**Product:** a self-driving laboratory vehicle with a robot arm, which carries sample trays between analysers.

**Who needs it, and why**
- A regional health authority buys it by open tender for hospital laboratories. Staff now walk the trays round, day and night.
- Bids are compared on price and ten years of upkeep. It is a middle-priced product, to be serviced on site with ordinary tools.
- Volume: 120 a year.

**The work**
- Carry four trays of 258 × 154 × 45 mm, 1.5 kg full.
- Each tray has two 6.2 mm locating holes, 17 mm deep, in its underside, 52 mm apart and 28 mm from one short end.
- Hand over trays level, at 900 to 1100 mm above the floor, with the tray's middle up to 600 mm beyond the vehicle's front.
- Take up a tray that stands 1.5 mm out of place.
- Arm payload 3 kg, at a tool mount to ISO 9409-1-50-4-M6.

**Driving**
- At least 1 m/s on level floors, over 5 mm steps.
- 4 hours of running at an average of 400 W, from 48 V on board.
- Body, with all its fittings, within 1050 × 750 mm. Total mass at most 300 kg.

**Safety**
- Shares aisles with staff. Person detection to ISO 3691-4, including someone lying on the floor.
- Needs at most 1 m of clear aisle ahead at full speed.
- Can be stopped by hand from either side.
- If power fails, the arm sinks 10 mm at most.
- A trapped person can be freed without drive power.

**Environment and upkeep**
- Indoors, wiped down with disinfectant. Arm to IP54.
- The battery can be changed without lifting the vehicle or taking off the arm.

**Design reasoning**

**What a tray round asks**

Four cases size the machine: a full tray held level, 3 kg held at full stretch, a hard stop at speed, and a 5 mm step under one wheel.

The tool and tray share the 3 kg. The tool plate weighs 0.35 kg, the fork 0.48, the camera 0.38, the range sensor 0.13 and the screws about 0.06, so 1.4 kg. With the tray that makes 2.9 kg. A powered gripper would have to fit in the last 0.1 kg, so the tool is a passive fork with two pins.

**The arm at the front, the rack behind it**

The arm's upright axis stands 332 mm ahead of the vehicle's middle, 142 mm behind the foremost knob. A tray 600 mm beyond the front is then 742 mm from that axis. With the arm in the middle it would be 1074 mm, close to the end of the arm's reach, and the rack would lose its place.

The links are 400 and 364 mm, and the tray's middle lies 356 mm beyond the wrist. The shoulder stands 982 mm above the floor, near the middle of the handover heights. At 1100 mm, the least favourable height, the tray still gets about 950 mm beyond the front.

**Drive wheels that stay loaded**

Two 200 mm wheels under the middle turn the vehicle on the spot. With wheels and four castors fixed to one plate, a 5 mm dip would leave a drive wheel hanging. So each wheel shares a rocker with a rear castor, pivoted 110 mm behind the wheel and 225 mm ahead of the castor. The front castors sit on a bridge pivoted in its middle. A 5 mm step tilts a rocker by 0.9°, and its buffers allow 4.4°.

Three-point support costs sideways stability. I estimate that the vehicle stands an 11° slope with the arm out sideways, enough for level floors.

The wheels turn at 120 rpm, which gives 1.26 m/s. A stop at 1.6 m/s² takes 1.26² / 3.2 = 0.5 m. The drive wheels carry 48% of the weight, and about 40% while braking, so they need a friction of 1.6 / (9.81 × 0.4) = 0.41. I count on 0.5 from polyurethane. Each wheel then brakes with 225 × 1.6 × 0.1 / 2 = 18 N m, and its gearmotor is rated at 29.

**Seeing someone on the floor**

Two 270° scanners on opposite corners look out through a slot in the covers. They hang upside down, which puts their plane at 190 mm, under the 200 mm of a lying person. Each hangs on a plate with pulling and pushing screws, because a plane this low has to be levelled on the finished base.

**A footing that doesn't tilt the tray**

Stretched out with 3 kg, the arm loads its foot with about 104 N m. Take the 8 mm deck alone as a strip 300 mm wide between posts 556 mm apart. It turns by ML/12EI = 1.8 mrad, or 2 mm of droop at full stretch. The arm's bolts therefore go through the deck into two aluminium beams of 20 × 60 mm, carried by folded steel walls over the battery bay. The beams' own bending then moves the tray by about 0.1 mm.

**Nests and fork**

A tray lies on two ledges, 156 mm between the guide walls and 260 mm between the stops. The ledges leave 88 mm for the 76 mm fork, and the stops have the same gap. Over the lower stops there are 64 mm under the screw heads above, so a 45 mm tray can be lifted out. The fork's pins taper to 2 mm and catch a 6.2 mm hole that is 2.1 mm off. The holes lie 28 mm from the tray's end, which keeps the range sensor 5 mm clear of the shelf above while a tray is lifted.

The rack sits close to the arm, so the fork leaves the two rear nests turning by 11°. I accept this to keep the body short.

**Three sizes of joint**

Each axis is a cartridge: a 100 to 1 strain wave reducer, frameless motor, brake, two encoders and driver board round a hollow shaft. It is built and run in on the bench, then pushed into its housing.

| Axes | Reducer rated / peak | Motor through it, at 70% | Held, tray in the rack |
|---|---|---|---|
| J1, J2 | 87 / 204 N m | 98 N m | J2: 82 N m |
| J3, J4 | 52 / 107 N m | 52 N m | J3: 45 N m |
| J5, J6 | 10 / 36 N m | 17 N m | J5: 9.9 N m |

The held torques are estimates. With the tray's middle 335 mm from the wrist J5 would hold 9.6 N m; the other 21 mm add 1.5 × 9.81 × 0.021 = 0.3. At the handover point J2 holds about 60 N m. Stretched level with 3 kg it holds 104, over its rating and its motor's 98 but under the 140 N m that the reducer bears on average.

One size throughout would be simpler to stock. The middle size fails at J2, with an average limit of 64 N m. The large size adds 2.2 kg at the elbow and 3.9 kg at the wrist, which is 38 N m more at J2: 142 N m, over its limit.

**Leads and brakes**

Power and bus run through the hollow shafts from board to board. The wrist's liner has a 5 mm bore and the camera's lead is 6 mm thick, so the tool's leads run outside in a conduit and end in spiral cords. These pay out as the wrist turns, but they hang free behind the forearm and can snag. They need a guard, which isn't in the model yet.

Contactors cut only the motors' 48 V. The brakes have a 24 V feed of their own through a safety relay, and all close when it opens. A selector and a hold-to-run button lift one joint's brake, or the wheels', without drive power.

**Made for 120 a year**

- **Sheet:** chassis and covers are laser-cut and folded, with clinch nuts where the sheet is thin. The doors are punched, for their louvres. The deck lies at hand height, where sharp cut edges could hurt, so it is rounded to 2 mm all round before painting.
- **Castings:** the seven arm castings are A356 in sand, with 4.5 mm walls round one core. Die-casting tools would serve only 120 of each a year. Each end is milled in its own set-up, so every bearing face is a plain round port.
- **Turned pieces:** motor cases, shafts and flanges. Each case has its seats for reducer, stator and bearing bored in one chucking, so they are concentric.
- **Printed pieces:** cable guides and stop-button wells are PA12, without tools.

Reducers, motors, brakes, bearings, gearmotors, scanners, battery and switchgear are bought.

**Assembly and service**

The main plate comes first, then bridge, rockers, skirts, scanners, battery and top plate. The other covers, cabinet, deck and rack follow. The arm is joined from foot to wrist, with couplers latched under screwed caps, or in the forearm's mouth.

To change the battery, take off the rear base cover (five screws) and the bay's end wall (four), unplug it, undo two screws and slide it out. Its front edge hooks under two keepers, so nothing needs undoing there.

**Check against the brief**

- Four trays: room met; the turn out of the rear nests is to be tested.
- Handover 600 mm out, at 900 to 1100 mm: met, about 950 mm.
- Tray 1.5 mm out of place: not shown. The pins catch 2.1 mm, which leaves 0.6 for the arm's own error; that error, with the camera's, has to be measured.
- Payload 3 kg: met with its centre up to about 110 mm beyond the mount, where J5 reaches its rating, but at full stretch J2 runs over its rating, so long holds there are to be avoided. That stays open: J2 needs a stronger motor, or the buyer must agree to a time limit there. J5 has only 1% in hand with a full tray, and that on an estimate, so its torque must be measured.
- ISO tool mount: met, with four M6 threads on a 50 mm circle, a 63 mm pilot, a 31.5 mm recess and a 6 mm dowel hole.
- Speed: met, 1.26 m/s.
- 5 mm steps: met by geometry. The apron clears the floor by 12 mm. The front castors, with about 30% of the weight, need 225 × 9.81 × 0.3 × tan 26° = 320 N to climb one; the drive wheels' grip gives 530.
- Running time: met only with a new battery. 48 × 40 × 0.9 / 400 = 4.3 h, with a tenth kept for brake release. A loss of 8% with age brings it under 4 h, so it needs a larger battery, or an agreed age for changing it.
- Size: met, 944 × 652 mm over knobs, handles and bumper bolts.
- Mass: met, estimated at 225 kg.
- Person detection: plane height met; conformity to be tested.
- Clear aisle: 0.9 m with response time and supplements, to be tested.
- Stop by hand: met, with buttons on opposite corners.
- Sinking on power loss: estimated under 6 mm, to be tested.
- Freeing a person: missed with a flat or failed battery, otherwise to be tested. The brakes can be lifted while the battery holds charge, but a joint must then be pushed by hand through its 100 to 1 reducer. With a flat or failed battery nobody could be freed, so the release circuit, with the safety controller, the arm controller and the drivers' logic, must get a small 24 V battery of its own. Its capacity, charging and place have to be worked out. The model that follows doesn't have it yet, and can't be released without it.
- IP54: to be tested. It rests on felt rings, gaskets and the reducers' seals.
- Wiping with disinfectant: to be tested. Alcohol can craze acrylic, so the light rings are of PETG, which bears it better, and go through the same test.
- Battery change: met.
- Service on site with ordinary tools: not shown. Hexagon keys fit the screws, but the forearm's glued seat must be warmed to reach J4, so each joint's exchange has to be tried.
- Price and upkeep: not costed. Both must be before a bid, with the life of reducers and batteries over the ten years.

One more doubt remains. The larger driver boards may run hot in a stalled joint. Each board therefore watches its own temperature, and before it overheats it lets the brake close and then cuts the motor's current. The temperature at which it does so has to be found by test before the vehicle is released.

design.py (build123d, millimetres) builds the pieces and their assembly, and ends with product, the parts list, where each made piece names the folder of its shop programs. Its other words: bodies: what moves as one, the first standing still; joins: how the copies of a body hold; joints: a tree, each at 0 in the pose drawn; stops: copies that meet at the end of a range; couples: gears, screws, belts and cables; rolls: how it runs on the floor; cables: drawn only; order: each copy with the way it comes from, and how far; show: about six seconds of the product at work; along: threaded on before the wire is fixed; yearly: how many are made in a year; spec: the ratings, loads, sizes and flows of such a product; drives: what moves each axis; tools: tool points with their payload; tolerances: datums, sizes and fits that matter, by piece. Part 1 of 5:

FILE: design.py
"""Laboratory mobile manipulator: a differential-drive base, a cabinet, a four-nest tray rack and a six-axis arm with a tray fork."""

import math
from collections import defaultdict
from contextlib import contextmanager
from functools import cache
from types import SimpleNamespace as Sizes

from build123d import *


# ---- Body
LENGTH, WIDTH, CORNER = 880, 600, 92  # the cabinet in plan, with four chamfered corners
BASE_INSET = 4  # the base covers lie this far inside the cabinet
SKIRT_Z, SLOT_Z, SLOT_TOP, BASE_TOP, CABINET_Z, DECK_Z = 45, 175, 218, 393, 448, 780
COVER_T, SHELL_T, PLATE_T, DECK_T = 1.5, 2, 6, 8
DECK_ROUND = 2  # the deck's edges lie at hand height
SEAM = 1.5  # between two covers
SIDE_COVER = (-155, 197)  # its ends, on the near side
RING_AT, RING_D, RING_W = (62, 195), 202, 9  # light ring
BUMPER_D, BUMPER_WALL, BUMPER_Z, BUMPER_R, BUMPER_GAP, BUMPER_END = 25, 2, 154, 50, 2, 22
BUMPER_BOLT_Y, SLEEVE_D = (-120, 150), 8
APRON_L, APRON_Z, APRON_T, FLOOR_LIGHT = 640, 12, 3, (330, 16, 8)  # the lit apron under the skirt
SERVICE_Z, SERVICE_COVER, SERVICE_HOLES = 307, (100, 76), (46, 50)  # on the base's chamfer
SERVICE_WINDOW = (84, 32)  # behind it, to the scanner's plug
BAND_LAP = 24  # the waist band rises so far behind doors and panels
PANEL_SCREW_Y, PANEL_SCREW_Z, BAND_EAR = 186, (495, 509), 22  # the end panels are screwed to ears on the band
DOOR_W, DOOR_TOP = 540, 748
DOOR_SCREW_Z = 597
PULL_W, PULL_H, PULL_X, PULL_Z, PULL_RIM = 116, 50, 153, 693, 6
LOUVRE_L, LOUVRE_W, LOUVRE_H, LOUVRE_PITCH, LOUVRE_COUNT, LOUVRE_Z = 50, 10, 4, (90, 18), (5, 6), 572
FAN_TRAY_AT, FAN_TRAY_HOLES, FAN_TRAY_DEPTH = (-58, 574), (274, 152), 24
TONGUE_L, TONGUE_ANGLE, TONGUE_RISE = 18, 20, 9  # hooks the door on the waist band; it starts so far over the band's edge
FAN, FAN_HOLES, FAN_T = 120, 105, 25
STOP_Z, STOP_WELL_D, STOP_WELL_DEPTH, STOP_RIM_D = 643, 85, 31, 100
BUTTON_HOLE, BUTTON_NOTCH = 22.3, (3.2, 24.1)  # IEC 60947-5-1, with its key notch
TOWER_Z, TOWER_D, TOWER_OUT = 528, 48, 29
TOWER_TIERS = (47, 36, 36, 36, 58)  # foot, green, amber and red lens, buzzer
CLIP_H, CLIP_T, CLIP_D, CLIP_HOLES = 198, 8, 58, 42  # steadies the tower's top
SCREEN_Z, SCREEN_BEZEL, SCREEN_GLASS, SCREEN_BODY = 622, (268, 222, 14), (211, 158), (236, 186, 34)
SCREEN_HOLES = (252, 150)
GLASS_T, GLASS_ROOM = 2, 1.5  # the pane is bonded to the display, with room round its edge
FRAME_W, FRAME_Z, FRAME_LIP = 350, (504, 770), 20
HANDLE_D, HANDLE_H, HANDLE_HOLES, HANDLE_Y, HANDLE_Z = 8, 28, 88, 160, 592  # a bow handle at each side of the screen

# ---- Chassis
MAIN_Z = SLOT_Z
MAIN_TOP = MAIN_Z + PLATE_T
UPPER_TOP = BASE_TOP
UPPER_Z = UPPER_TOP - PLATE_T
WHEEL_D, WHEEL_W, TRACK = 200, 50, 506
AXLE_Z = WHEEL_D / 2
CASTOR_X, CASTOR_Y = 335, 165
CASTOR_D = 100  # wheel diameter
CASTOR_W = 32  # tread width
CASTOR_H = 128  # total height, floor to plate top
CASTOR_PL = 100  # plate length
CASTOR_PW = 85  # plate width
CASTOR_PT = 3  # plate thickness
CASTOR_HX = 80  # bolt holes apart, along the plate's length
CASTOR_HY = 60  # bolt holes apart, along its width
CASTOR_HOLE = 9  # bolt hole
CASTOR_OFF = 38  # axle behind the swivel axis
CASTOR_HUB = 44  # hub length, between the fork's legs
CASTOR_AXLE = 10  # axle bolt
CASTOR_T = 2.5  # fork sheet thickness
CASTOR_RACE = 64  # diameter of the swivel bearing
CASTOR_RH = 10  # height of the swivel bearing
CASTOR_HOLES = (CASTOR_HX, CASTOR_HY)
CARRIER_T, CARRIER_W, CARRIER_SCREWS_X = 12, 86, (-95, -55)  # the plates that carry the castors
CARRIER_TOP = CASTOR_H + CARRIER_T
# The drive wheels carry 48% of the weight, and still 40% in the hardest stop: 1.6 m/s2 asks a friction of 0.4 of them, and leaves load on every castor.
ROCKER_T, ROCKER_W, PIVOT_X, PIVOT_D, BUSH_D, BUSH_RIM = 5, 110, -110, 20, 25, 3
ROCKER_ENDS, ROCKER_PLAY = (-135, 46 - PIVOT_X), 0.5  # from the pivot; play at each side
BUFFER_X, BUFFER_D, BUFFER_H = 120, 25, 20
TUB_T, TUB_Z, TUB_X = 4, 36, (-190, 110)
TUB_W = 2 * (CASTOR_Y - ROCKER_W / 2 - BUSH_RIM - ROCKER_PLAY)
SHAFT_L = 2 * (CASTOR_Y + ROCKER_W / 2 + BUSH_RIM + ROCKER_PLAY)
SHAFT_D, SHAFT_CHAMFER, SHAFT_THREAD = PIVOT_D - 0.05, 0.8, 20
GEARBOX_D, GEARBOX_PILOT, GEARBOX_PCD, GEARBOX_SHAFT, GEARMOTOR_L = 64, 40, 52, 16, 195
BRIDGE_W, BRIDGE_PIVOT_Z, BRIDGE_BUFFER_X, BRIDGE_BUFFER_Y = 110, 92, CASTOR_X - 20, 190  # the front castors' bridge swings on a pivot under its middle
SADDLE_L, SADDLE_CHEEK, SADDLE_HOLES = 84, 25, (60, 60)
YOKE_W = BRIDGE_W + 2 * (BUSH_RIM + ROCKER_PLAY + ROCKER_T)
# The scanners hang upside down, so that they scan under the 200 of a lying person (ISO 3691-4).
SCANNER_AT, SCANNER_W, SCANNER_H, SCANNER_EYE, SCANNER_HOLES, SCAN_Z = (-335, -245), 80, 95, 68, (50, 40), 190
# Each hangs on a plate that three pairs of screws pull and push against its seat. They tilt it 2 degrees each way, and its plane is levelled to 2 mm at 1 m.
LEVEL_T, LEVEL_GAP, LEVEL_ENDS, LEVEL_Z = 6, 4, (-32, 36), SCAN_Z + SCANNER_EYE
LEVEL_FRONT, LEVEL_REAR, LEVEL_PAIR, LEVEL_SCREW_L = -25, (28, 29), 8.5, 10  # the pulling screws; a pushing one stands beside each
SEAT_T, SEAT_W, SEAT_BACK, SEAT_FOOT, SEAT_Z = 4, 70, 48, 38, LEVEL_Z + LEVEL_T + LEVEL_GAP
SCANNER_PLUG, PLUG_HOLE = (15, 22), 20  # the plug stands up through plate and seat
WALL_T, BAY_X, BAY_Y, WALL_LIP = 3, 262, 140, 32
BATTERY, BATTERY_HOLES = (420, 210, 170), (446, 150)
BATTERY_FOOT, BATTERY_SOCKET, BATTERY_PLUG = 3, -185, (36, 30, 20)
KEEPER_D, KEEPER_NECK, KEEPER_H = 22, 12, 8  # the slots in the battery's foot slide under two of these
DRIVER, DRIVER_AT, DRIVER_HOLES = (150, 34, 96), (20, 310), 138
BRACKET_LEG, BRACKET_T, BRACKET_W, BRACKET_DROP = 30, 5, 30, MAIN_Z - BUMPER_Z  # drop: from the plate to the cover's screw
COVER_LIP, SLOT_LIP = 15, 9
POST, POST_X, POST_REBATE, REBATE_H, POST_H = 40, 258, 5, CABINET_Z + BAND_LAP + 2 - UPPER_TOP, DECK_Z - DECK_T - UPPER_TOP
POST_Y = WIDTH / 2 - SHELL_T - POST / 2
PEDESTAL_FOOT, PEDESTAL_SCREWS_X = (80, 400), (95, 135, 180, 245, 375)  # two walls over the bay's sides carry the arm
BEAM_T, BEAM_H, BEAM_SCREWS_Z = 20, 60, (-15, -45)  # on two beams under its bolts
RAIL_X, RAIL_Y, RAIL_L = -60, -40, 440  # EN 60715 top-hat rail, 35 x 7.5
CONTROLLER_AT, CONTROLLER, COMPUTER_AT, COMPUTER, BOX_FOOT = Pos(250, 0) * Rot(0, 0, 90), (180, 280, 140), Pos(-250, 0), (150, 220, 70), 3

# ---- Rack
RACK_AT, RACK_W, RACK_D, RACK_H, RACK_T = (-165, 102), 452, 280, 382, 3
PANEL_H, SHELF_Z = 162, (166, 300)
NEST_X, NEST_W, STOP_H, STOP_T, END_STOP_W, MID_STOP_W = 110, 156, 65, 10, 66, 132
STOP_LEAD = (6, 9)  # the stops' lead-in, across and down
GUIDE_L = RACK_D - 2 * STOP_T - 2
GUIDE = [(-6, 0), (30, 0), (30, 6), (0, 6), (0, 44), (34, 44), (34, 50), (0, 50), (0, 62), (-16, 82), (-21, 78), (-6, 59)]  # section: foot, ledge and lead-in
RADIO, RADIO_Z, RADIO_HOLES = (36, 90, 58), 95, 70
SENSOR, SENSOR_HOLES, SENSOR_Y = (32, 20, 13), 24, 100  # it lies on the shelf, under the fork's way, and nothing of it hangs into the nest below
SENSOR_LEAD_Z, SENSOR_LEAD_HOLE, LEAD_BUSH = 10, 5.5, (4, 8, 9.5)  # its lead leaves the nest through a bush in the guide

# ---- Arm
ARM_AT, ARM_PLATE, ARM_PLATE_T, ARM_PLATE_HOLES = (332, 0), 176, 12, 146
FOOT_D, FOOT_PCD, FOOT_DOWEL_DEPTH = 137, 112, 13
SHOULDER_H, UPPER_ARM, FOREARM, FLANGE_REACH = 202, 400, 364, 165
HEADING, LEAN, FOREARM_LEAN = -56, 37.2, 161.3
TUBE_D, TUBE_WALL, TUBE_Y, TUBE_Z, SOCKET = 90, 4, 146, (80, 276), 20
NECK_D, NECK_L, NECK_Y, NECK_Z, NECK_TILT = 48, 18, 74, 100, 26  # where the two forearm castings meet, from the wrist centre
CAST_WALL, BLEND, LINK_GAP = 4.5, 12, 1.35
CASE_FLANGE, OUTPUT_T, BRAKE_FLANGE, BOARD_T = 3, 4, 2, 1.6
ROLL_HUB_H = 20
LIGHT_RING_D, LIGHT_RING_BORE, LIGHT_RING_L = 87, 80, 30
RING_LEAD_R, RING_LEAD_D, RING_LEAD_ANGLES = 38.9, 2, (-3, 3)  # the leads are sealed in their holes with silicone
ISO_PILOT, ISO_RECESS, ISO_PCD = 63, 31.5, 50  # ISO 9409-1-50-4-M6
FLANGE_D, FLANGE_SINK, FLANGE_THREAD, FLANGE_DOWEL = 84, 6.2, 13, 8
TOOL_T, TOOL_W, TOOL_SPAN = 10, 76, (-52, 136)
FORK_L, FORK_T, FORK_TINE, FORK_ROOT = 322, 10, 24, 70
FORK_SCREW_X, FORK_DOWEL_X, FORK_DOWEL = 17, 30, (4, 16)  # the fork is dowelled to the tool plate's milled edge
TRAY_PIN_L, TRAY_PIN_NOSE, TRAY_PIN_SUNK = 24, (2, 8), 9  # its nose tapers to this diameter over this length
CAMERA, CAMERA_H, CAMERA_HOLES = (76, 74, 66), 99, 56
CAMERA_HEADS, CAMERA_SLOT, CAMERA_SOCKETS = ((-7, -40), (-24, -20)), (-31, -48, 24), (16, -28)  # on its sides (up, along, length) and on its back (apart, up)
CONDUIT_D = 24
# The tool's leads are spiral cords: diameter, and the coil's mean radius, its pitch as it hangs, and its turns
CAMERA_LEAD, RANGE_LEAD = Sizes(d=6, radius=21, pitch=10, turns=5.5), Sizes(d=4, radius=14, pitch=7, turns=8.5)
HOLDER_Z, SPARE_HOLDER_Z, HOLDER_TURN = 225, (116, 161), 35  # along the upper arm; screws close the two spare holes
STRAP_W, STRAP_T, STRAP_SADDLE = 40, 1.5, (18, 8)  # round the tube, under the conduit's holder
SMALL_CAP, LARGE_CAP = Sizes(d=58, hole=41, pcd=49), Sizes(d=88, hole=70, pcd=79)
CAP_T, CAP_LAND = 3, 8
GASKET_T, GASKET_ROOM, GAP_RING_T = 1, 0.8, 1.5  # rubber under the caps, felt between the links
PRESS = 0.03  # a hole is reamed so much under the m6 pin that is pressed into it
DOWEL_FIT = 6 - PRESS
SLOT_PLAY, SLOT_BAND, SLOT_TRAVEL = 0.02, (-0.01, 0.008), 1  # a dowel's slot is so much wider than its pin, within F8, and lets it stand so far off either way
OUTPUT_DOWEL_L, CASE_DOWEL, BASE_DOWEL_L = 16, (3, 7.5, 4.5), 30  # the case's is a diamond pin: diameter, shank and head
DIAMOND_PLAY, DIAMOND_LAND, DIAMOND_FLANK = 0.05, 0.25, 30  # a diamond pin's head: under its hole, its lands' width in diameters, its flanks' angle
OUTPUT_DIAMOND, REDUCER_DOWEL_DEPTH = (6, 11), 7  # shank and head of the pin that stands on the floor of a reducer's second hole
TUBE_GROUND = 0.04  # off a cable tube's diameter
SIGNAL_PIN, MOTOR_PIN = (2, 1.5, 0.8), (4.4, 2.4, 1.7)  # on the boards: pitch, pad and hole
# The bus's power cores of 4, 1.5 and 0.75 mm2: across the insulation, and the pad and hole in which one is soldered
HEAVY, MIDDLE, THIN = Sizes(core=3.4, pad=4.6, hole=3), Sizes(core=2.4, pad=3.2, hole=1.9), Sizes(core=1.6, pad=2.4, hole=1.4)
QUAD_D, BEND = 2.4, 3.15  # the four wires for logic, brakes and CAN, twisted together; every cable's bends, in diameters
TERMINAL_INSET, FUSED_INSET = 5, 4.8  # the leads' holes from a board's rim, and its fused hole from those
COUPLERS = {"Bus coupler": (24, 8.4, 41, 7.9), "Wrist coupler": (10, 7, 25, 3)}  # latched: across, through, along, and the poles' pitch
GUIDE_LEG, GUIDE_LEG_Z, GUIDE_BOSS = 5, (3.5, 6), 6.5  # a cable guide's legs bridge the board's parts
TONGUE_W, TONGUE_T, TIE_W, TIE_T, TIE_HEAD = 11.4, 2, 2.5, 1, (4.7, 3.6)  # its tongue
WAVE_H = 1.5  # a wave washer as fitted; free, it stands 3 high

# The three sizes of joint. z runs toward the output, from the seat of the reducer's flange.
# rated and peak are those of the reducer's high-torque series. It bears 140, 64 and 14 N m on average, and 369, 191 and 70 for a moment.
# At 70% efficiency the motors give 98, 52 and 17 N m through it, and 238, 136 and 49 at their peak current (amps).
# kt: N m an ampere; ohms: between two leads. At full speed and rated torque the motors need 44, 44 and 25 V.
# With a tray, whose middle lies 356 from J5, J2, J3 and J5 hold 82, 45 and 9.9 N m at the most in the rack; stretched level with the whole payload J2 holds 104.
# The brakes hold 320, 130 and 30 N m, and close at standstill.
# brake: diameter, height and torque; bush: bore, length and flange of the liners in the cable tube's two mouths;
# steady: the cable tube's bearing in the rotor shaft; wave: the wave washer's bore, thickness and force; lead: the motor's cable;
# bridge: the size of the board's power stage, against one of 3.3 mm transistors; bus: the cores that feed the board; onward: the thinner ones behind its fuse, of so many amps;
# guide: bore, flare's radius and tongue's reach of the cable guide; coupler: the one between the two boards of a housing, and how far behind the axis it hangs.
LARGE = Sizes(
    name="Large", frame=25, rated=87, peak=204, amps=20, kt=0.17, ohms=0.35, grams=(1428, 420, 200, 164, 168, 120, 360),
    flange=115, flange_t=9, pcd=102, bolts=12, bolt=4, bolt_l=20, body=90, depth=27.5, out_z=21, out_d=76, out_pcd=57, outs=12, out_m=4, bore=29, shaft=35, in_d=42, in_z=-33.5, in_pcd=35.5,
    motor=85, stack=13, winding=5.5, gap_d=63, rotor_bore=51, rim=2.2, stack_z=-35, torque=1.4, seat_l=20,
    bearing=("6805", 25, 37, 7), shoulder=28, tube=20, pilot=32, web=7, brake=(71, 19, 3.2), brake_watts=9, post_pcd=78, post=27, lead_r=37.8, bush=(16, 12, 24), ring=36, ring_grams=10, board=86, board_hole=20,
    steady=("6704", 20, 27, 4), wave=(31, 0.4, 60), dowel=5, lead=4, bridge=1.8, bus=HEAVY, onward=MIDDLE, fuse=20, guide=(12, 9, 25), coupler=("Bus coupler", 36))
MEDIUM = Sizes(
    name="Medium", frame=20, rated=52, peak=107, amps=15, kt=0.13, ohms=0.5, grams=(938, 276, 120, 89, 103, 72, 170),
    flange=95, flange_t=8, pcd=84, bolts=12, bolt=3, bolt_l=18, body=74, depth=25.5, out_z=19, out_d=62, out_pcd=46, outs=8, out_m=4, bore=21, shaft=26, in_d=34, in_z=-31.5, in_pcd=27.5,
    motor=70, stack=10, winding=5, gap_d=51, rotor_bore=40, rim=2, stack_z=-32.5, torque=0.75, seat_l=16,
    bearing=("6804", 20, 32, 7), shoulder=21.6, tube=15, pilot=26, web=7, brake=(52, 14, 1.3), brake_watts=6, post_pcd=60, post=22, lead_r=29, bush=(12, 12, 17), ring=36, ring_grams=10, board=70, board_hole=20,
    steady=("6702", 15, 21, 4), wave=(26.4, 0.4, 50), dowel=4, lead=3.5, bridge=1, bus=MIDDLE, onward=THIN, fuse=10, guide=(10, 6.5, 21), coupler=("Bus coupler", 37))
SMALL = Sizes(
    name="Small", frame=14, rated=10, peak=36, amps=10, kt=0.07, ohms=0.8, grams=(483, 142, 74, 40, 43, 33, 70),
    flange=74, flange_t=7, pcd=64, bolts=8, bolt=3, bolt_l=16, body=54, depth=26, out_z=19, out_d=45, out_pcd=34, outs=8, out_m=3, bore=14, shaft=18, in_d=27, in_z=-32.5, in_pcd=20.5,
    motor=50, stack=8, winding=4, gap_d=35, rotor_bore=26, rim=1.6, stack_z=-36, torque=0.25, seat_l=16,
    bearing=("6801", 12, 21, 5), shoulder=14.4, tube=8, pilot=16, web=8.5, brake=(34, 12, 0.3), brake_watts=6, post_pcd=42, post=20, lead_r=20.5, bush=(5, 5, 10), ring=22, ring_grams=4, board=52, board_hole=9,
    steady=("MR128", 8, 12, 3.5), wave=(17, 0.3, 30), dowel=3, lead=3, bridge=1, bus=THIN, onward=None, fuse=0, guide=(5, 6.5, 13.5), coupler=("Wrist coupler", 35))
for j in (LARGE, MEDIUM, SMALL):
    j.case = j.body + 4
    j.wall_z = j.stack_z - j.stack - j.winding - 1.5  # inner face of the case's rear wall
    j.rear_z = j.wall_z - j.bearing[3] - WAVE_H
    j.seat_z = j.in_z - j.seat_l + 3.5  # the rotor's seat ends here
    j.steady_z = j.seat_z + 3.5
    j.ring_z = j.rear_z - j.brake[1] - 4  # end of the rotor shaft
    j.flats, j.flats_z = j.bearing[1] - 1, j.rear_z - 0.5  # across the shaft's two flats, and where they end
    j.board_z = j.rear_z - BRAKE_FLANGE - j.post
    j.link_z = j.out_z + OUTPUT_T  # the next link bears here
    j.spread = (SIGNAL_PIN[0] + SIGNAL_PIN[1] + j.bus.pad) / 2 + 0.5  # of a lead's power holes, from the middle of its four signal holes
    j.saddle = j.guide[1] + 0.5  # the cable guide's top, over the board
RATIO = 100

# The castings' outer bodies. A limb's rows are (y, z, tilt about x, half width in x, half width in y); a barrel's are (y, radius).
SHOULDER_LIMB = [(0, -150, 0, 76, 76), (0, -112, 0, 82, 82), (0, -70, 0, 84, 84), (-1, -28, 4, 79, 79), (-6, 11, 13, 68, 68), (-17, 45, 26, 50, 50), (-32, 67, 40, 30, 30)]
SHOULDER_BARREL = [(0, 55), (45, 60), (87, 63)]
ELBOW_LIMB = [(0, -112, 0, 51, 51), (0, -84, 0, 54, 54), (0, -54, 0, 56, 56), (-1, -22, 4, 57, 57), (-5, 8, 13, 53, 53), (-13, 35, 26, 43, 43), (-24, 54, 40, 30, 30)]
ELBOW_BARREL = [(0, 46), (30, 50), (60, 52)]
WRIST_LIMB = [(0, -104, 0, 44, 44), (0, -78, 0, 46, 46), (0, -50, 0, 48, 48), (0, -22, 3, 49, 49), (-2, 6, 11, 47, 47), (-8, 32, 23, 40, 40), (-17, 52, 35, 30, 30)]
WRIST_BARREL = [(0, 39), (30, 42), (60, 44)]
LOWER_END_LIMB = [(TUBE_Y, TUBE_Z[0], 0, 55, 55), (TUBE_Y, 60, 0, 60, 54), (TUBE_Y, 36, 0, 62, 51), (TUBE_Y, 10, 0, 54, 44), (TUBE_Y, -15, 0, 38, 32)]
LOWER_END_BARREL = [(SHOULDER_BARREL[-1][0] + LINK_GAP, 63), (125, 66), (165, 65), (192, 57), (206, 46)]
UPPER_END_LIMB = [(TUBE_Y, TUBE_Z[1] - UPPER_ARM, 0, 55, 55), (139, -96, 8, 55, 53), (126, -64, 16, 52, 46), (116, -30, 14, 44, 37), (113, 0, 8, 33, 28)]
UPPER_END_BARREL = [(ELBOW_BARREL[-1][0] + LINK_GAP, 52), (95, 53), (130, 52), (156, 49), (172, 45)]
ROLL_SEAM = LINK_GAP - ELBOW_LIMB[0][1]
FOREARM_LIMB = [(0, ROLL_SEAM, 0, 51, 51), (0, ROLL_SEAM + 30, 0, 51, 51), (6, ROLL_SEAM + 60, -8, 46, 46), (26, ROLL_SEAM + 92, -20, 39, 38), (57, ROLL_SEAM + 123, -NECK_TILT, 33, 33), (NECK_Y, FOREARM - NECK_Z, -NECK_TILT, 30, 30)]  # its last stretch runs along the socket
WRIST_END_LIMB = [(NECK_Y, -NECK_Z, -NECK_TILT, 30, 30), (84, -76, -18, 34, 31), (92, -50, -8, 41, 30), (96, -24, -3, 41, 28), (97, 2, 0, 30, 22)]
WRIST_END_BARREL = [(WRIST_BARREL[-1][0] + LINK_GAP, 44), (90, 46), (116, 43), (130, 37), (137, 30)]
ROLL_SPIGOT, FLANGE_SPIGOT = 18, 14
RADIAL_M, RADIAL_SINK, RADIAL_RECESS = 4, 8.2, 16  # the sunk screws round the links' sockets

CLEARANCE = {3: 3.4, 4: 4.5, 5: 5.5, 6: 6.6, 8: 9}
PITCH = {3: 0.5, 4: 0.7, 5: 0.8, 6: 1, 8: 1.25}
CLINCH_HOLE = 5.4  # for a self-clinching nut M4
SUNK_HEAD = {3: 6.72, 4: 8.96, 5: 11.2, 6: 13.44, 8: 17.92}  # ISO 10642
UP = (Align.CENTER, Align.CENTER, Align.MIN)
DOWN = (Align.CENTER, Align.CENTER, Align.MAX)
FLIP = Rot(180, 0, 0)
HALF_TURNS = (Location(), Rot(0, 0, 180))  # the far side is the near side turned half round


# ---- Features that many pieces share
def facing(point, normal, across=None):
    """A place whose z is the normal."""
    normal = Vector(normal).normalized()
    return Location(Plane(point, x_dir=across or ((1, 0, 0) if abs(normal.X) < 1e-6 else Vector(0, 0, 1).cross(normal)), z_dir=normal))


def circle_of(pcd, count, start=0, z=0):
    return [Rot(0, 0, start + k * 360 / count) * Pos(pcd / 2, 0, z) for k in range(count)]


def grid_of(dx, dy, z=0):
    return [Pos(a * dx / 2, b * dy / 2, z) for a in ((-1, 1) if dx else (0,)) for b in ((-1, 1) if dy else (0,))]


def round_wall(d, count, z, start=0):
    """Places on a cylinder, looking outward."""
    return [Rot(0, 0, start + k * 360 / count) * Pos(d / 2, 0, z) * Rot(0, 90, 0) for k in range(count)]


def on(frame, places):
    return [frame * place for place in places]


def both_sides(places):
    return [turn * place for turn in HALF_TURNS for place in places]


def behind(places, t):
    """The same holes on the far face of a sheet."""
    return [place * Pos(0, 0, -t) * FLIP for place in places]


def holes(places, d, depth):
    with Locations(*places):
        Cylinder(d / 2, depth, align=DOWN, mode=Mode.SUBTRACT)


def sunk_holes(places, m, depth):
    holes(places, CLEARANCE[m], depth)
    with Locations(*places):
        Cone(CLEARANCE[m] / 2, SUNK_HEAD[m] / 2, (SUNK_HEAD[m] - CLEARANCE[m]) / 2, align=DOWN, mode=Mode.SUBTRACT)


def hole_and_slot(places, d, depth):
    """For two dowels on a line along x: the reamed hole locates the piece, and the slot only keeps it from turning."""
    holes(places[:1], d, depth)
    with BuildSketch(places[1]) as slot:
        SlotCenterToCenter(2 * SLOT_TRAVEL, d + SLOT_PLAY)
    extrude(slot.sketch, -depth, mode=Mode.SUBTRACT)


def button_holes(places, depth):
    holes(places, BUTTON_HOLE, depth)
    with Locations(*places), Locations((0, BUTTON_NOTCH[1] - BUTTON_HOLE / 2, 0)):
        Box(BUTTON_NOTCH[0], BUTTON_HOLE / 2, depth, align=(Align.CENTER, Align.MAX, Align.MAX), mode=Mode.SUBTRACT)


def turned(profile, mode=Mode.ADD, at=Location()):
    """Revolves an outline of (diameter, z) about the z axis of a place."""
    outline = Face(Wire.make_polygon([(d / 2, 0, z) for d, z in profile]))
    add(at * Solid.revolve(outline, 360, Axis.Z), mode=mode)


def block(x, y, z, mode=Mode.ADD):
    """A box between limits."""
    with Locations((sum(x) / 2, sum(y) / 2, sum(z) / 2)):
        Box(abs(x[1] - x[0]), abs(y[1] - y[0]), abs(z[1] - z[0]), mode=mode)


def bent(points, t):
    """The section of a sheet that lies to the left of the line through the points, bent with an inside radius of one thickness."""
    line = [Vector(*p) for p in points]
    lefts = [Vector(0, 0, 1).cross(b - a).normalized() for a, b in zip(line, line[1:])]
    other = [p + (a + b) * (t / (1 + a.dot(b))) for p, a, b in zip(line, lefts[:1] + lefts, lefts + lefts[-1:])]
    face = Face(Wire.make_polygon(line + other[::-1]))
    for p, q, a, b in zip(line[1:-1], other[1:-1], lefts, lefts[1:]):
        outside, inside = (p, q) if a.cross(b).Z > 0 else (q, p)
        for corner, radius in ((inside, t), (outside, 2 * t)):
            face = face.fillet_2d(radius, [face.vertices().sort_by_distance(corner)[0]])
    return face


def flange(at, length, reach, t):
    """Folds a flange off a wall's edge, between two reliefs. The place lies on the edge's outer side: x along it, y the way the flange points, z out of the wall."""
    with Locations(at * Pos(0, t / 2, 0)):
        Box(length + 2 * t, 3 * t, 3 * t, align=DOWN, mode=Mode.SUBTRACT)
    extrude(at * Location(Plane.YZ) * bent([(reach, 0), (0, 0), (0, -3 * t)], t), length / 2, both=True)


def edge_place(point, inward, up=1):
    return facing(point, (0, 0, up), Vector(inward).cross(Vector(0, 0, up)))


def octagon(inset):
    """Half length, half width and corner of the plan, drawn in by so much."""
    return LENGTH / 2 - inset, WIDTH / 2 - inset, round(CORNER - inset * (2 - math.sqrt(2)), 1)


def plan_plate(inset, t):
    a, b, c = octagon(inset)
    extrude(Face(Wire.make_polygon([(c - a, -b), (a - c, -b), (a, c - b), (a, b - c), (a - c, b), (c - a, b), (-a, b - c), (-a, c - b)])), t)


def on_chamfer(side, z, inset=0):
    """The middle of a near chamfer (-1 rear, 1 front), looking outward, with y up."""
    a, b, c = octagon(inset)
    return facing((side * (a - c / 2), c / 2 - b, z), (side, -1, 0))


def on_side(x, z, inset=0):
    return facing((x, inset - WIDTH / 2, z), (0, -1, 0))


def on_rear(y, z, inset=0):
    return facing((inset - LENGTH / 2, y, z), (-1, 0, 0))


# ---- Where the body's screws stand
BASE_A, BASE_B, BASE_C = octagon(BASE_INSET)
PLATE_INSET = BASE_INSET + 4
BAND_INSET = SHELL_T + 0.8
SKIRT_SCREWS = [Pos(-240, 13 - BASE_B), Pos(13 - BASE_A, -70), Pos(13 - BASE_A, 90), Pos(-290, BASE_B - 13)]
BAND_SCREWS = [Pos(x, 15 - BASE_B) for x in (-110, 152)] + [Pos(side * (BASE_A - 15), -150) for side in (-1, 1)]
COVER_INSET, HANGER_Z = BASE_INSET + COVER_T, UPPER_Z - BRACKET_DROP
# Brackets under the main plate take the bumper's bolts, those under the top plate the covers' screws. Every cover comes off from outside.
SIDE_BRACKETS = [on_side(x, BUMPER_Z, COVER_INSET) for x in (SIDE_COVER[0] + 14, SIDE_COVER[1] - 11)]
END_BRACKETS = [on_rear(y, BUMPER_Z, COVER_INSET) for y in BUMPER_BOLT_Y]
SIDE_HANGERS = [on_side(x, HANGER_Z, COVER_INSET) for x in (SIDE_COVER[0] + 20, SIDE_COVER[1] - 20)]
END_HANGERS = [*(on_side(x, HANGER_Z, COVER_INSET) for x in (-320, -190)), HALF_TURNS[1] * on_side(225, HANGER_Z, COVER_INSET), *(on_rear(y, HANGER_Z, COVER_INSET) for y in (-110, 110))]
BRACKETS, HANGERS = both_sides(SIDE_BRACKETS + END_BRACKETS), both_sides(SIDE_HANGERS + END_HANGERS)
BRACKET_SCREWS = [Pos(x, BRACKET_DROP - BRACKET_T, -19) * Rot(90, 0, 0) for x in (-7, 7)]
SERVICE_PLACE = on_chamfer(-1, SERVICE_Z, BASE_INSET)
SERVICE_SCREWS = on(SERVICE_PLACE, grid_of(*SERVICE_HOLES))
LOWER_SCREWS = [on_rear(side * PANEL_SCREW_Y, z) for side in (-1, 1) for z in PANEL_SCREW_Z]  # of an end panel
HANDLES = [on_rear(side * HANDLE_Y, HANDLE_Z) for side in (-1, 1)]
HANDLE_SCREWS = [handle * screw for handle in HANDLES for screw in grid_of(0, HANDLE_HOLES)]
TUB_SCREWS = [Pos(x, side * (TUB_W / 2 + 17)) for x in (-165, -75, 85) for side in (-1, 1)]
BRIDGE_PIVOT = Pos(CASTOR_X, 0, BRIDGE_PIVOT_Z) * Rot(0, 0, 90)
SADDLE_SCREWS = on(Pos(CASTOR_X, 0), grid_of(*SADDLE_HOLES))  # and the yoke's
BRIDGE_BUFFERS = on(Pos(BRIDGE_BUFFER_X, 0), grid_of(0, 2 * BRIDGE_BUFFER_Y))
CARRIER_SCREWS = [Pos(x, side * 30) for x in CARRIER_SCREWS_X for side in (-1, 1)]
SCANNER_PLACE = Pos(*SCANNER_AT) * Rot(0, 0, -45)
SEAT_SCREWS = on(Pos(0, SEAT_BACK + SEAT_FOOT - 14), grid_of(44, 0))
LEVEL_PULLS, LEVEL_PUSHES = ([Pos(0, LEVEL_FRONT + shift), *(Pos(side * (LEVEL_REAR[0] - shift), LEVEL_REAR[1]) for side in (-1, 1))] for shift in (0, LEVEL_PAIR))
BUFFERS = [Pos(PIVOT_X + way * BUFFER_X, side * CASTOR_Y) for side in (-1, 1) for way in (-1, 1)]
BAY_WALLS = [(Pos(0, -BAY_Y), 2 * BAY_X, (-205, -110, 110, 205)), (Rot(0, 0, -90) * Pos(0, -BAY_X - 8), 190, (-60, 60))]  # place, length, screws
WALL_SCREW_Y = -19
WALL_SCREWS = both_sides([place * Pos(x, WALL_SCREW_Y) for place, _, spots in BAY_WALLS for x in spots])  # in both flanges
DRIVER_SCREWS = on(facing((DRIVER_AT[0], 0, DRIVER_AT[1] - MAIN_TOP), (0, -1, 0)), grid_of(DRIVER_HOLES, 0))
POSTS = [Pos(side * POST_X, -POST_Y) for side in (-1, 1)]
POST_FOOT_SCREWS = grid_of(POST / 2, 0)
POST_SCREWS = [post * screw for post in both_sides(POSTS) for screw in POST_FOOT_SCREWS]
SHELL_FLANGES = [(on_side(0, 0), 460, (-200, 0, 200)), (on_side(-298, 0), 34, (0,)), (on_side(298, 0), 34, (0,)), (on_chamfer(-1, 0), 60, (0,)), (on_chamfer(1, 0), 60, (0,))]
END_FLANGE = (on_rear(0, 0), 360, (-140, 140))
FLANGE_SCREW = 15  # from the cabinet's outer face
ARM_SCREWS = on(Pos(*ARM_AT), grid_of(ARM_PLATE_HOLES, ARM_PLATE_HOLES))
ARM_DOWELS = circle_of(FOOT_PCD, 2, 90)  # through the arm's plate, into its foot and the deck
DECK_DOWELS = on(Pos(*ARM_AT, DECK_T), ARM_DOWELS)
BEAMS = on(Pos(*ARM_AT, DECK_Z - DECK_T), grid_of(ARM_PLATE_HOLES, 0))
RACK_FEET = [Pos(RACK_T + 13 - RACK_W / 2, y) for y in (-85, 85)]
HOOD_AT, HOOD, HOOD_HOLES = Pos(186, -22), (78, 66, 58), 50
CONDUIT_AT = (132, 45)
RAIL_SCREWS = grid_of(0, RAIL_L - 24)
MOTOR_WAYS = [Pos(150, side * 196) for side in (-1, 1)]
SCANNER_WAY = (-365, -205)
UPPER_WAYS = [Pos(50, 0), *both_sides([Pos(60, -210), Pos(*SCANNER_WAY)])]
SMALL_WAY, LARGE_WAY, GROMMET_LIP = 32, 50, 2  # cable holes in the plates
RACK_WAY = Pos(RACK_AT[0], RACK_AT[1] + 60)


def box_screws(at, size):
    return on(at, grid_of(size[0] - 40, size[1] + 16))


def pedestal_screws(side):
    return [Pos(x, side * (BAY_Y - WALL_SCREW_Y)) for x in PEDESTAL_SCREWS_X]


def beam_screws(side):
    return [beam * facing((0, side * (BAY_Y + WALL_T), z), (0, side, 0)) for beam in BEAMS for z in BEAM_SCREWS_Z]


def flange_screws(wall, spots):
    return [Pos((wall * Pos(x, 0, -FLANGE_SCREW)).position) for x in spots]


def bracket_holes(brackets):
    """Their screws, in plan."""
    return [Pos(*tuple((bracket * screw).position)[:2]) for bracket in brackets for screw in BRACKET_SCREWS]


def cover_screws(brackets):
    return [bracket * Pos(0, 0, COVER_T) for bracket in brackets]


def deck_screws(flanges):
    return both_sides([s for wall, _, spots in flanges for s in flange_screws(wall, spots)])


# ---- Chassis
@cache
def make_main_plate():
    with BuildPart() as plate:
        plan_plate(PLATE_INSET, PLATE_T)
        with BuildSketch():
            with Locations(*both_sides([Pos(31, -WIDTH / 2)])):  # room for the wheel and the light ring
                RectangleRounded(282, 160, 8)
            with Locations(*both_sides([SCANNER_PLACE * Pos(0, -SCANNER_W / 2)])):  # and for the scanner's head
                SlotCenterToCenter(SCANNER_W, SCANNER_W - 4, rotation=90)
            with Locations(*MOTOR_WAYS):
                Circle(SMALL_WAY / 2)
            with GridLocations(200, 0, 2, 1):
                RectangleRounded(130, 130, 20)
        extrude(amount=PLATE_T, mode=Mode.SUBTRACT)
        top = Pos(0, 0, PLATE_T)
        holes(on(top, both_sides(SKIRT_SCREWS)), 4, PLATE_T)
        holes(on(top, bracket_holes(BRACKETS) + both_sides(on(SCANNER_PLACE, SEAT_SCREWS)) + WALL_SCREWS), 5, PLATE_T)
        holes(on(top, BUFFERS + BRIDGE_BUFFERS + TUB_SCREWS + SADDLE_SCREWS + grid_of(*BATTERY_HOLES)), 6, PLATE_T)
    return plate.part


@cache
def make_top_plate():
    with BuildPart() as plate:
        plan_plate(PLATE_INSET, PLATE_T)
        top = Pos(0, 0, PLATE_T)
        holes(on(top, UPPER_WAYS), LARGE_WAY, PLATE_T)
        holes(on(top, both_sides(BAND_SCREWS)), 4, PLATE_T)
        holes(on(top, on(Pos(RAIL_X, RAIL_Y), RAIL_SCREWS) + box_screws(CONTROLLER_AT, CONTROLLER) + box_screws(COMPUTER_AT, COMPUTER)), 5, PLATE_T)
        holes(on(top, WALL_SCREWS + bracket_holes(HANGERS) + pedestal_screws(-1) + pedestal_screws(1)), 5, PLATE_T)
        holes(on(top, POST_SCREWS), CLEARANCE[8], PLATE_T)
    return plate.part


def bay_wall(length, spots, drivers):
    """A channel with its flanges outward: with the rear one unscrewed, the battery slides out."""
    high = UPPER_Z - MAIN_TOP
    with BuildPart() as wall:
        extrude(Location(Plane.YZ) * bent([(WALL_T - WALL_LIP, 0), (WALL_T, 0), (WALL_T, high), (WALL_T - WALL_LIP, high)], WALL_T), length / 2, both=True)
        with BuildSketch(Plane.XZ):  # cable ways
            with Locations(*[(x, high / 2) for x in ((-170, 170) if drivers else (0,))]):
                RectangleRounded(90, 110, 20)
        extrude(amount=2 * WALL_T, both=True, mode=Mode.SUBTRACT)
        holes([Pos(x, WALL_SCREW_Y, z) for x in spots for z in (WALL_T, high)], CLEARANCE[5], WALL_T)
        if drivers:
            holes(DRIVER_SCREWS, CLINCH_HOLE, WALL_T)
    return wall.part


@cache
def make_bay_side():
    return bay_wall(*BAY_WALLS[0][1:], True)


@cache
def make_bay_end():
    return bay_wall(*BAY_WALLS[1][1:], False)


def hat(half, high, lip, t):
    """The section of a channel with two outward flanges; its floor's underside lies at 0."""
    return bent([(-half - lip, high - t), (-half, high - t), (-half, 0), (half, 0), (half, high - t), (half + lip, high - t)], t)


@cache
def make_pivot_tub():
    high = MAIN_Z - TUB_Z
    with BuildPart() as tub:
        extrude(Location(Plane.YZ.offset(TUB_X[0])) * hat(TUB_W / 2, high, 30, TUB_T), TUB_X[1] - TUB_X[0], dir=(1, 0, 0))
        with BuildSketch(Plane.XZ):
            with Locations((0, AXLE_Z - TUB_Z)):  # the gearmotors swing in these arches
                SlotOverall(94, 84, rotation=90)
            with Locations((PIVOT_X, AXLE_Z - TUB_Z)):
                Circle(PIVOT_D / 2)
        extrude(amount=TUB_W, both=True, mode=Mode.SUBTRACT)
        holes(on(Pos(0, 0, high), TUB_SCREWS), CLEARANCE[6], TUB_T)
        holes(on(Pos(75, 0, TUB_T), grid_of(0, 110)), 4, TUB_T)  # charging contacts
        holes([Pos(75, 0, TUB_T)], 20, TUB_T)
    return tub.part


@cache
def make_castor_bridge():
    with BuildPart() as bridge:
        with BuildSketch():
            RectangleRounded(BRIDGE_W, 2 * CASTOR_Y + CARRIER_W, 6)
        extrude(amount=CARRIER_T)
        holes(grid_of(*SADDLE_HOLES, CARRIER_T), 8, CARRIER_T)
        holes([c * h for c in grid_of(0, 2 * CASTOR_Y, CARRIER_T) for h in grid_of(*CASTOR_HOLES)], 8, CARRIER_T)
    return bridge.part


def pivot_channel(wide, top, bore, m):
    """A short channel with its cheeks down, bored across. The origin lies on the pivot."""
    half = wide / 2
    with BuildPart() as channel:
        extrude(Location(Plane.YZ) * bent([(half, -SADDLE_CHEEK), (half, top), (-half, top), (-half, -SADDLE_CHEEK)], ROCKER_T), SADDLE_L / 2, both=True)
        holes([facing((0, half, 0), (0, 1, 0))], bore, wide)
        holes(grid_of(*SADDLE_HOLES, top), CLEARANCE[m], ROCKER_T)
    return channel.part


@cache
def make_bridge_saddle():
    """Lies under the castor bridge, and takes its bushes."""
    return pivot_channel(BRIDGE_W, CASTOR_H - BRIDGE_PIVOT_Z, BUSH_D, 8)


@cache
def make_bridge_yoke():
    """Hangs under the main plate, and holds the bridge's shaft."""
    return pivot_channel(YOKE_W, MAIN_Z - BRIDGE_PIVOT_Z, PIVOT_D, 6)


@cache
def make_castor_arm():
    """Lies under the rocker's web. The origin lies over the pivot."""
    castor = -CASTOR_X - PIVOT_X
    rear, front = castor - CASTOR_HOLES[0] / 2 - 12, CARRIER_SCREWS_X[1] + 13
    with BuildPart() as arm:
        with BuildSketch(), Locations(((rear + front) / 2, 0)):
            RectangleRounded(front - rear, CARRIER_W, 6)
        extrude(amount=CARRIER_T)
        holes(on(Pos(0, 0, CARRIER_T), CARRIER_SCREWS + on(Pos(castor, 0), grid_of(*CASTOR_HOLES))), 8, CARRIER_T)
    return arm.part

def rocker(side):
    """A channel that carries a drive wheel and a castor arm. The origin lies on the pivot; side is the way in y to the wheel."""
    top, half, wheel = CARRIER_TOP + ROCKER_T - AXLE_Z, ROCKER_W / 2, -PIVOT_X
    cheek, front = ROCKER_ENDS
    with BuildPart() as piece:
        extrude(Location(Plane.YZ.offset(cheek)) * bent([(half, -44), (half, top), (-half, top), (-half, -44)], ROCKER_T), front - cheek, dir=(1, 0, 0))
        with BuildSketch(Plane.XZ):  # the cheeks rise clear of the castor
            Polygon((cheek, 14), (cheek, -44), (-30, -44), align=None)
        extrude(amount=half, both=True, mode=Mode.SUBTRACT)
        with BuildSketch(Plane.XZ.offset(side * half)):  # the inner cheek ends short of the gearmotor
            Polygon((30, -44), (front, -44), (front, top), (wheel - 50, top), (wheel - 50, 10), align=None)
        extrude(amount=2 * ROCKER_T + 1, both=True, mode=Mode.SUBTRACT)
        holes([facing((0, half, 0), (0, 1, 0))], BUSH_D, ROCKER_W)
        seat = facing((wheel, side * half, 0), (0, side, 0))
        holes([seat], GEARBOX_PILOT + 0.3, ROCKER_T)
        holes(on(seat, circle_of(GEARBOX_PCD, 4, 45)), CLEARANCE[5], ROCKER_T)
        holes(on(Pos(0, 0, top), CARRIER_SCREWS), CLEARANCE[8], ROCKER_T)
    return piece.part


@cache
def make_right_rocker():
    return rocker(-1)


@cache
def make_left_rocker():
    return rocker(1)


def pivot_shaft(length):
    with BuildPart() as shaft:
        Cylinder(SHAFT_D / 2, length)
        chamfer(shaft.edges().filter_by(GeomType.CIRCLE), SHAFT_CHAMFER)
        holes([Pos(0, 0, length / 2), FLIP * Pos(0, 0, length / 2)], 8, SHAFT_THREAD)
    return shaft.part


@cache
def make_pivot_shaft():
    return pivot_shaft(SHAFT_L)


@cache
def make_bridge_shaft():
    return pivot_shaft(YOKE_W)


@cache
def make_scanner_seat():
    """Stands on the main plate in the quarter that the scanner doesn't see, and reaches over it."""
    high = SEAT_Z - MAIN_TOP
    with BuildPart() as seat:
        extrude(Location(Plane.YZ) * bent([(LEVEL_ENDS[0], high), (SEAT_BACK, high), (SEAT_BACK, 0), (SEAT_BACK + SEAT_FOOT, 0)], SEAT_T), SEAT_W / 2, both=True)
        holes(on(Pos(0, 0, SEAT_T), SEAT_SCREWS), CLEARANCE[5], SEAT_T)
        top = Pos(0, 0, high + SEAT_T)
        holes(on(top, LEVEL_PULLS), CLEARANCE[4], SEAT_T)
        holes(on(top, LEVEL_PUSHES), 4, SEAT_T)
        holes([top], PLUG_HOLE, SEAT_T)
    return seat.part


@cache
def make_scanner_plate():
    """Carries the scanner, and is tilted under the seat."""
    with BuildPart() as plate:
        with BuildSketch(), Locations((0, sum(LEVEL_ENDS) / 2)):
            RectangleRounded(SEAT_W, LEVEL_ENDS[1] - LEVEL_ENDS[0], 5)
        extrude(amount=LEVEL_T)
        top = Pos(0, 0, LEVEL_T)
        sunk_holes(on(top, grid_of(*SCANNER_HOLES)), 4, LEVEL_T)
        holes(on(top, LEVEL_PULLS), 4, LEVEL_T)
        holes([top], PLUG_HOLE, LEVEL_T)
    return plate.part


@cache
def make_battery_keeper():
    """Its head's cone leads the battery's foot in and holds it down; its neck is the stop."""
    head = BATTERY_FOOT + 0.3
    with BuildPart() as keeper:
        turned([(CLEARANCE[6], 0), (KEEPER_NECK, 0), (KEEPER_NECK, head), (KEEPER_D - 4, head), (KEEPER_D, head + 1), (KEEPER_D, KEEPER_H - 0.5), (KEEPER_D - 1, KEEPER_H), (CLEARANCE[6], KEEPER_H)])
    return keeper.part


@cache
def make_cover_bracket():
    """A slice of angle. The origin is the screw that holds the cover; y is up."""
    top, ends = BRACKET_DROP, (-BRACKET_W / 2, BRACKET_W / 2)
    with BuildPart() as bracket:
        block(ends, (top - BRACKET_LEG, top), (-BRACKET_T, 0))
        block(ends, (top - BRACKET_T, top), (-BRACKET_LEG, 0))
        holes([Location()], 5, BRACKET_T)
        holes(BRACKET_SCREWS, CLEARANCE[5], BRACKET_T)
    return bracket.part


@cache
def make_post():
    with BuildPart() as post:
        Box(POST, POST, POST_H, align=UP)
        block((-POST, POST), (-POST, POST_REBATE - POST / 2), (0, REBATE_H), Mode.SUBTRACT)  # for the waist band
        holes([Pos(0, 0, POST_H), *on(FLIP, POST_FOOT_SCREWS)], 8, 24)
        holes([facing((0, -POST / 2, DOOR_SCREW_Z - UPPER_TOP), (0, -1, 0))], 4, 12)
    return post.part


def pedestal_wall(side):
    """Stands over a side of the bay, with its foot outward. The origin lies on the top plate; side is the way in y."""
    high, (rear, front) = POST_H - 2, PEDESTAL_FOOT
    top_rear, top_front = (beam.position.X + way * BEAM_T / 2 for beam, way in zip(BEAMS, (-1, 1)))
    line = [(side * BAY_Y, high), (side * BAY_Y, 0), (side * (BAY_Y + WALL_LIP), 0)]
    with BuildPart() as wall:
        extrude(Location(Plane.YZ) * bent(line[::side], WALL_T), top_front, dir=(1, 0, 0))
        with BuildSketch(Plane.XZ):
            Polygon((rear, 0), (front, 0), (front, 40), (top_front, high - BEAM_H), (top_front, high), (top_rear, high), (rear, 40), align=None)
        extrude(amount=WIDTH, both=True, mode=Mode.INTERSECT)
        holes(on(Pos(0, 0, WALL_T), pedestal_screws(side)), CLEARANCE[5], WALL_T)
        holes(on(Pos(0, 0, -UPPER_TOP), beam_screws(side)), CLEARANCE[8], WALL_T)
    return wall.part


@cache
def make_right_pedestal_wall():
    return pedestal_wall(-1)


@cache
def make_left_pedestal_wall():
    return pedestal_wall(1)


@cache
def make_pedestal_beam():
    """The arm's bolts draw the deck down on its upper edge, which lies at z = 0."""
    with BuildPart() as beam:
        Box(BEAM_T, 2 * BAY_Y, BEAM_H, align=DOWN)
        holes(grid_of(0, ARM_PLATE_HOLES), 8, 22)
        holes([facing((0, side * BAY_Y, z), (0, side, 0)) for side in (-1, 1) for z in BEAM_SCREWS_Z], 8, 22)
    return beam.part


# ---- Covers of the base
REAR_WRAP = [(-SIDE_COVER[1] - SEAM, BASE_B), (BASE_C - BASE_A, BASE_B), (-BASE_A, BASE_B - BASE_C), (-BASE_A, BASE_C - BASE_B), (BASE_C - BASE_A, -BASE_B), (SIDE_COVER[0] - SEAM, -BASE_B)]


def screwed_flanges(spots, z, length, reach, t, a, b, up=1):
    """A short flange for each screw, off the nearest wall."""
    for spot in spots:
        x, y, _ = spot.position
        end = a - abs(x) < b - abs(y)
        inward = (-math.copysign(1, x), 0, 0) if end else (0, -math.copysign(1, y), 0)
        flange(edge_place((math.copysign(a, x), y, z) if end else (x, math.copysign(b, y), z), inward, up), length, reach, t)
    holes(on(Pos(0, 0, z + t * (up < 0)), spots), CLEARANCE[4], t)


@cache
def make_skirt():
    high = SLOT_Z - SKIRT_Z
    with BuildPart() as skirt:
        extrude(bent(REAR_WRAP, COVER_T), high, dir=(0, 0, 1))
        screwed_flanges(SKIRT_SCREWS, high, 50, 21, COVER_T, BASE_A, BASE_B)
        holes(on(Pos(0, 0, -SKIRT_Z), cover_screws(END_BRACKETS)), CLEARANCE[5], COVER_T)
    return skirt.part


@cache
def make_base_cover():
    foot = SLOT_Z + SEAM
    high, slot = BASE_TOP - 1 - foot, SLOT_TOP - foot
    with BuildPart() as cover:
        extrude(bent(REAR_WRAP, COVER_T), high, dir=(0, 0, 1))
        block((-LENGTH, 0), (-WIDTH, BASE_B - BASE_C + 20), (0, slot), Mode.SUBTRACT)  # the scanner looks out here
        with Locations(HALF_TURNS[1] * on_chamfer(1, 0, BASE_INSET)):  # and round the far chamfer
            Box(BASE_C * math.sqrt(2) - 24, 2 * slot, 20, mode=Mode.SUBTRACT)
        flange(edge_place((-BASE_A, 0, slot), (1, 0, 0), -1), 370, SLOT_LIP, COVER_T)  # lips stiffen the slot's edge
        flange(edge_place((-251, -BASE_B, slot), (0, 1, 0), -1), 160, SLOT_LIP, COVER_T)
        holes(on(Pos(0, 0, -foot), cover_screws(END_HANGERS)), CLEARANCE[5], COVER_T)
        holes(on(Pos(0, 0, -foot), SERVICE_SCREWS), CLINCH_HOLE, COVER_T)
        with BuildSketch(Plane(Pos(0, 0, -foot) * SERVICE_PLACE)):
            RectangleRounded(*SERVICE_WINDOW, 4)
        extrude(amount=-COVER_T, mode=Mode.SUBTRACT)
    return cover.part


@cache
def make_service_cover():
    with BuildPart() as cover:
        with BuildSketch():
            RectangleRounded(*SERVICE_COVER, 4)
        extrude(amount=COVER_T)
        holes(grid_of(*SERVICE_HOLES, COVER_T), CLEARANCE[4], COVER_T)
    return cover.part


@cache
def make_side_cover():
    high, level = BASE_TOP - 1 - SKIRT_Z, Pos(0, 0, -SKIRT_Z)
    with BuildPart() as cover:
        block(SIDE_COVER, (-BASE_B, COVER_T - BASE_B), (0, high))
        block((-LENGTH, RING_AT[0] - RING_D / 2 - 4), (-WIDTH, 0), (SLOT_Z - SKIRT_Z, SLOT_TOP - SKIRT_Z), Mode.SUBTRACT)  # end of the scanner slot
        holes([level * on_side(*RING_AT, BASE_INSET)], RING_D, COVER_T)
        for side, x in zip((-1, 1), SIDE_COVER):
            flange(facing((x, -BASE_B, 290 - SKIRT_Z), (side, 0, 0), (0, 0, -side)), 110, COVER_LIP, COVER_T)
        holes(on(level, cover_screws(SIDE_BRACKETS + SIDE_HANGERS)), CLEARANCE[5], COVER_T)
    return cover.part


@cache
def make_light_apron():
    """Opal sheet that hides the drive wheel, lit along its tongue. It gives way to a foot."""
    middle = sum(SIDE_COVER) / 2
    with BuildPart() as apron:
        block((-APRON_L / 2, APRON_L / 2), (APRON_Z, SKIRT_Z - 2), (0, APRON_T))
        block((middle - FLOOR_LIGHT[0] / 2, middle + FLOOR_LIGHT[0] / 2), (APRON_Z, SKIRT_Z + 24), (0, APRON_T))
    return apron.part


@cache
def make_ring_lens():
    """An opal ring whose rib stands flush in the side cover."""
    outer, inner = RING_D - 0.6, RING_D - 2 * RING_W + 0.6
    with BuildPart() as lens:
        turned([(inner, 0), (outer, 0), (outer, -COVER_T), (RING_D + 14, -COVER_T), (RING_D + 14, -COVER_T - 4), (inner - 20, -COVER_T - 4), (inner - 20, -COVER_T), (inner, -COVER_T)])
    return lens.part


@cache
def make_ring_centre():
    with BuildPart() as disc:
        Cylinder(RING_D / 2 - RING_W, COVER_T, align=DOWN)
    return disc.part


BUMPER_A, BUMPER_B = (half + BUMPER_GAP + BUMPER_D / 2 for half in (BASE_A, BASE_B))
BUMPER_C = BASE_C - 4
BUMPER_PATH = [(-BUMPER_A, -BUMPER_END), (-BUMPER_A, BUMPER_C - BUMPER_B), (BUMPER_C - BUMPER_A, -BUMPER_B), (BUMPER_A - BUMPER_C, -BUMPER_B), (BUMPER_A, BUMPER_C - BUMPER_B), (BUMPER_A, -BUMPER_END)]
BUMPER_BOLTS = [Pos(0, 0, -BUMPER_Z) * seat * Pos(0, 0, BUMPER_GAP + BUMPER_D) for seat in cover_screws([END_BRACKETS[0], *SIDE_BRACKETS, HALF_TURNS[1] * END_BRACKETS[1]])]


@cache
def make_bumper():
    with BuildPart() as bumper:
        with BuildLine():
            FilletPolyline(*BUMPER_PATH, radius=BUMPER_R)
        with BuildSketch(Plane((*BUMPER_PATH[0], 0), z_dir=(0, -1, 0))):
            Circle(BUMPER_D / 2)
            Circle(BUMPER_D / 2 - BUMPER_WALL, mode=Mode.SUBTRACT)
        sweep()
        holes(BUMPER_BOLTS, SLEEVE_D + 0.2, BUMPER_D)  # the bolts clamp through sleeves
    return bumper.part


@cache
def make_bumper_plug():
    """Closes the tube and fills half of the gap to the other bumper."""
    bore = BUMPER_D - 2 * BUMPER_WALL - 0.5
    with BuildPart() as plug:
        turned([(0, BUMPER_END - 0.5), (BUMPER_D - 2.4, BUMPER_END - 0.5), (BUMPER_D - 0.4, BUMPER_END - 1.5), (BUMPER_D - 0.4, 0), (bore, 0), (bore, -17), (bore - 2, -18), (0, -18)])
    return plug.part


# ---- Cabinet
SHELL_H = DECK_Z - DECK_T - CABINET_Z
CABINET = Pos(0, 0, -CABINET_Z)
TOWER_PLACE = on_chamfer(1, TOWER_Z)
TOWER_SCREWS = [Pos(0, y) for y in (40, 150)]
TOWER_WAY, GROMMET_D = Pos(0, -34), 12
CLIP_SCREWS = on(Pos(0, CLIP_H + CLIP_T / 2), grid_of(CLIP_HOLES, 0))
ISOLATOR_AT = on_rear(110, 670)  # on the front panel
CONTROLS_AT = {"Reset button": on_rear(50, 670), "Release button": on_rear(-65, 670), "Brake selector": on_rear(-110, 670)}  # beside it
BAND_NUTS = on(Pos(0, 0, -BASE_TOP), behind(LOWER_SCREWS[:2] + on(HALF_TURNS[1], LOWER_SCREWS[2:]), 2 * SHELL_T))


@cache
def make_waist_band():
    """Its ends lie against the end panels; elsewhere the cabinet slides over it."""
    a, b, c = octagon(BAND_INSET)
    end = LENGTH / 2 - SHELL_T
    corner = a + b - c - end
    with BuildPart() as band:
        extrude(bent([(-end, -0.5), (-end, -corner), (c - a, -b), (a - c, -b), (end, -corner), (end, -0.5)], SHELL_T), CABINET_Z + BAND_LAP - BASE_TOP, dir=(0, 0, 1))
        screwed_flanges(BAND_SCREWS, 0, 44, 26, SHELL_T, end, b, -1)
        with Locations(*grid_of(2 * end - SHELL_T, 0)), Locations((0, -PANEL_SCREW_Y)):
            Box(SHELL_T, BAND_EAR, PANEL_SCREW_Z[1] + BAND_EAR / 2 - BASE_TOP, align=UP)
        holes(behind(BAND_NUTS, SHELL_T), CLINCH_HOLE, SHELL_T)
    return band.part


def deck_flange(wall, length, spots):
    edge = wall * Pos(0, SHELL_H)
    flange(edge_place(edge.position, -edge.z_axis.direction), length, 24, SHELL_T)
    holes(on(Pos(0, 0, SHELL_H), flange_screws(wall, spots)), CLINCH_HOLE, SHELL_T)


@cache
def make_cabinet_side():
    a, b, c = octagon(0)
    with BuildPart() as side:
        extrude(bent([(-a, c - b), (c - a, -b), (a - c, -b), (a, c - b)], SHELL_T), SHELL_H, dir=(0, 0, 1))
        block((-DOOR_W / 2 - SEAM, DOOR_W / 2 + SEAM), (-WIDTH, 0), (0, DOOR_TOP + SEAM - CABINET_Z), Mode.SUBTRACT)
        for wall, length, spots in SHELL_FLANGES:
            deck_flange(wall, length, spots)
        holes([CABINET * on_chamfer(-1, STOP_Z)], STOP_WELL_D + 0.6, SHELL_T)
        holes(on(CABINET * TOWER_PLACE, TOWER_SCREWS), CLINCH_HOLE, SHELL_T)
        holes(on(CABINET * TOWER_PLACE, CLIP_SCREWS), CLEARANCE[4], SHELL_T)
        holes([CABINET * TOWER_PLACE * TOWER_WAY], GROMMET_D, SHELL_T)
    return side.part


def end_panel():
    """A tray: it hangs from the deck, is screwed to the waist band, and has a return down each side."""
    a, b, c = octagon(0)
    half = b - c - 2
    with BuildPart() as panel:
        block((-a, SHELL_T - a), (-half, half), (0, SHELL_H))
        deck_flange(*END_FLANGE)
        for side in (-1, 1):
            flange(facing((-a, side * half, SHELL_H / 2 + 8), (0, side, 0), (0, 0, side)), SHELL_H - 2 * BAND_LAP - 8, 18, SHELL_T)
        holes(on(CABINET, LOWER_SCREWS), CLEARANCE[4], SHELL_T)
    return panel.part
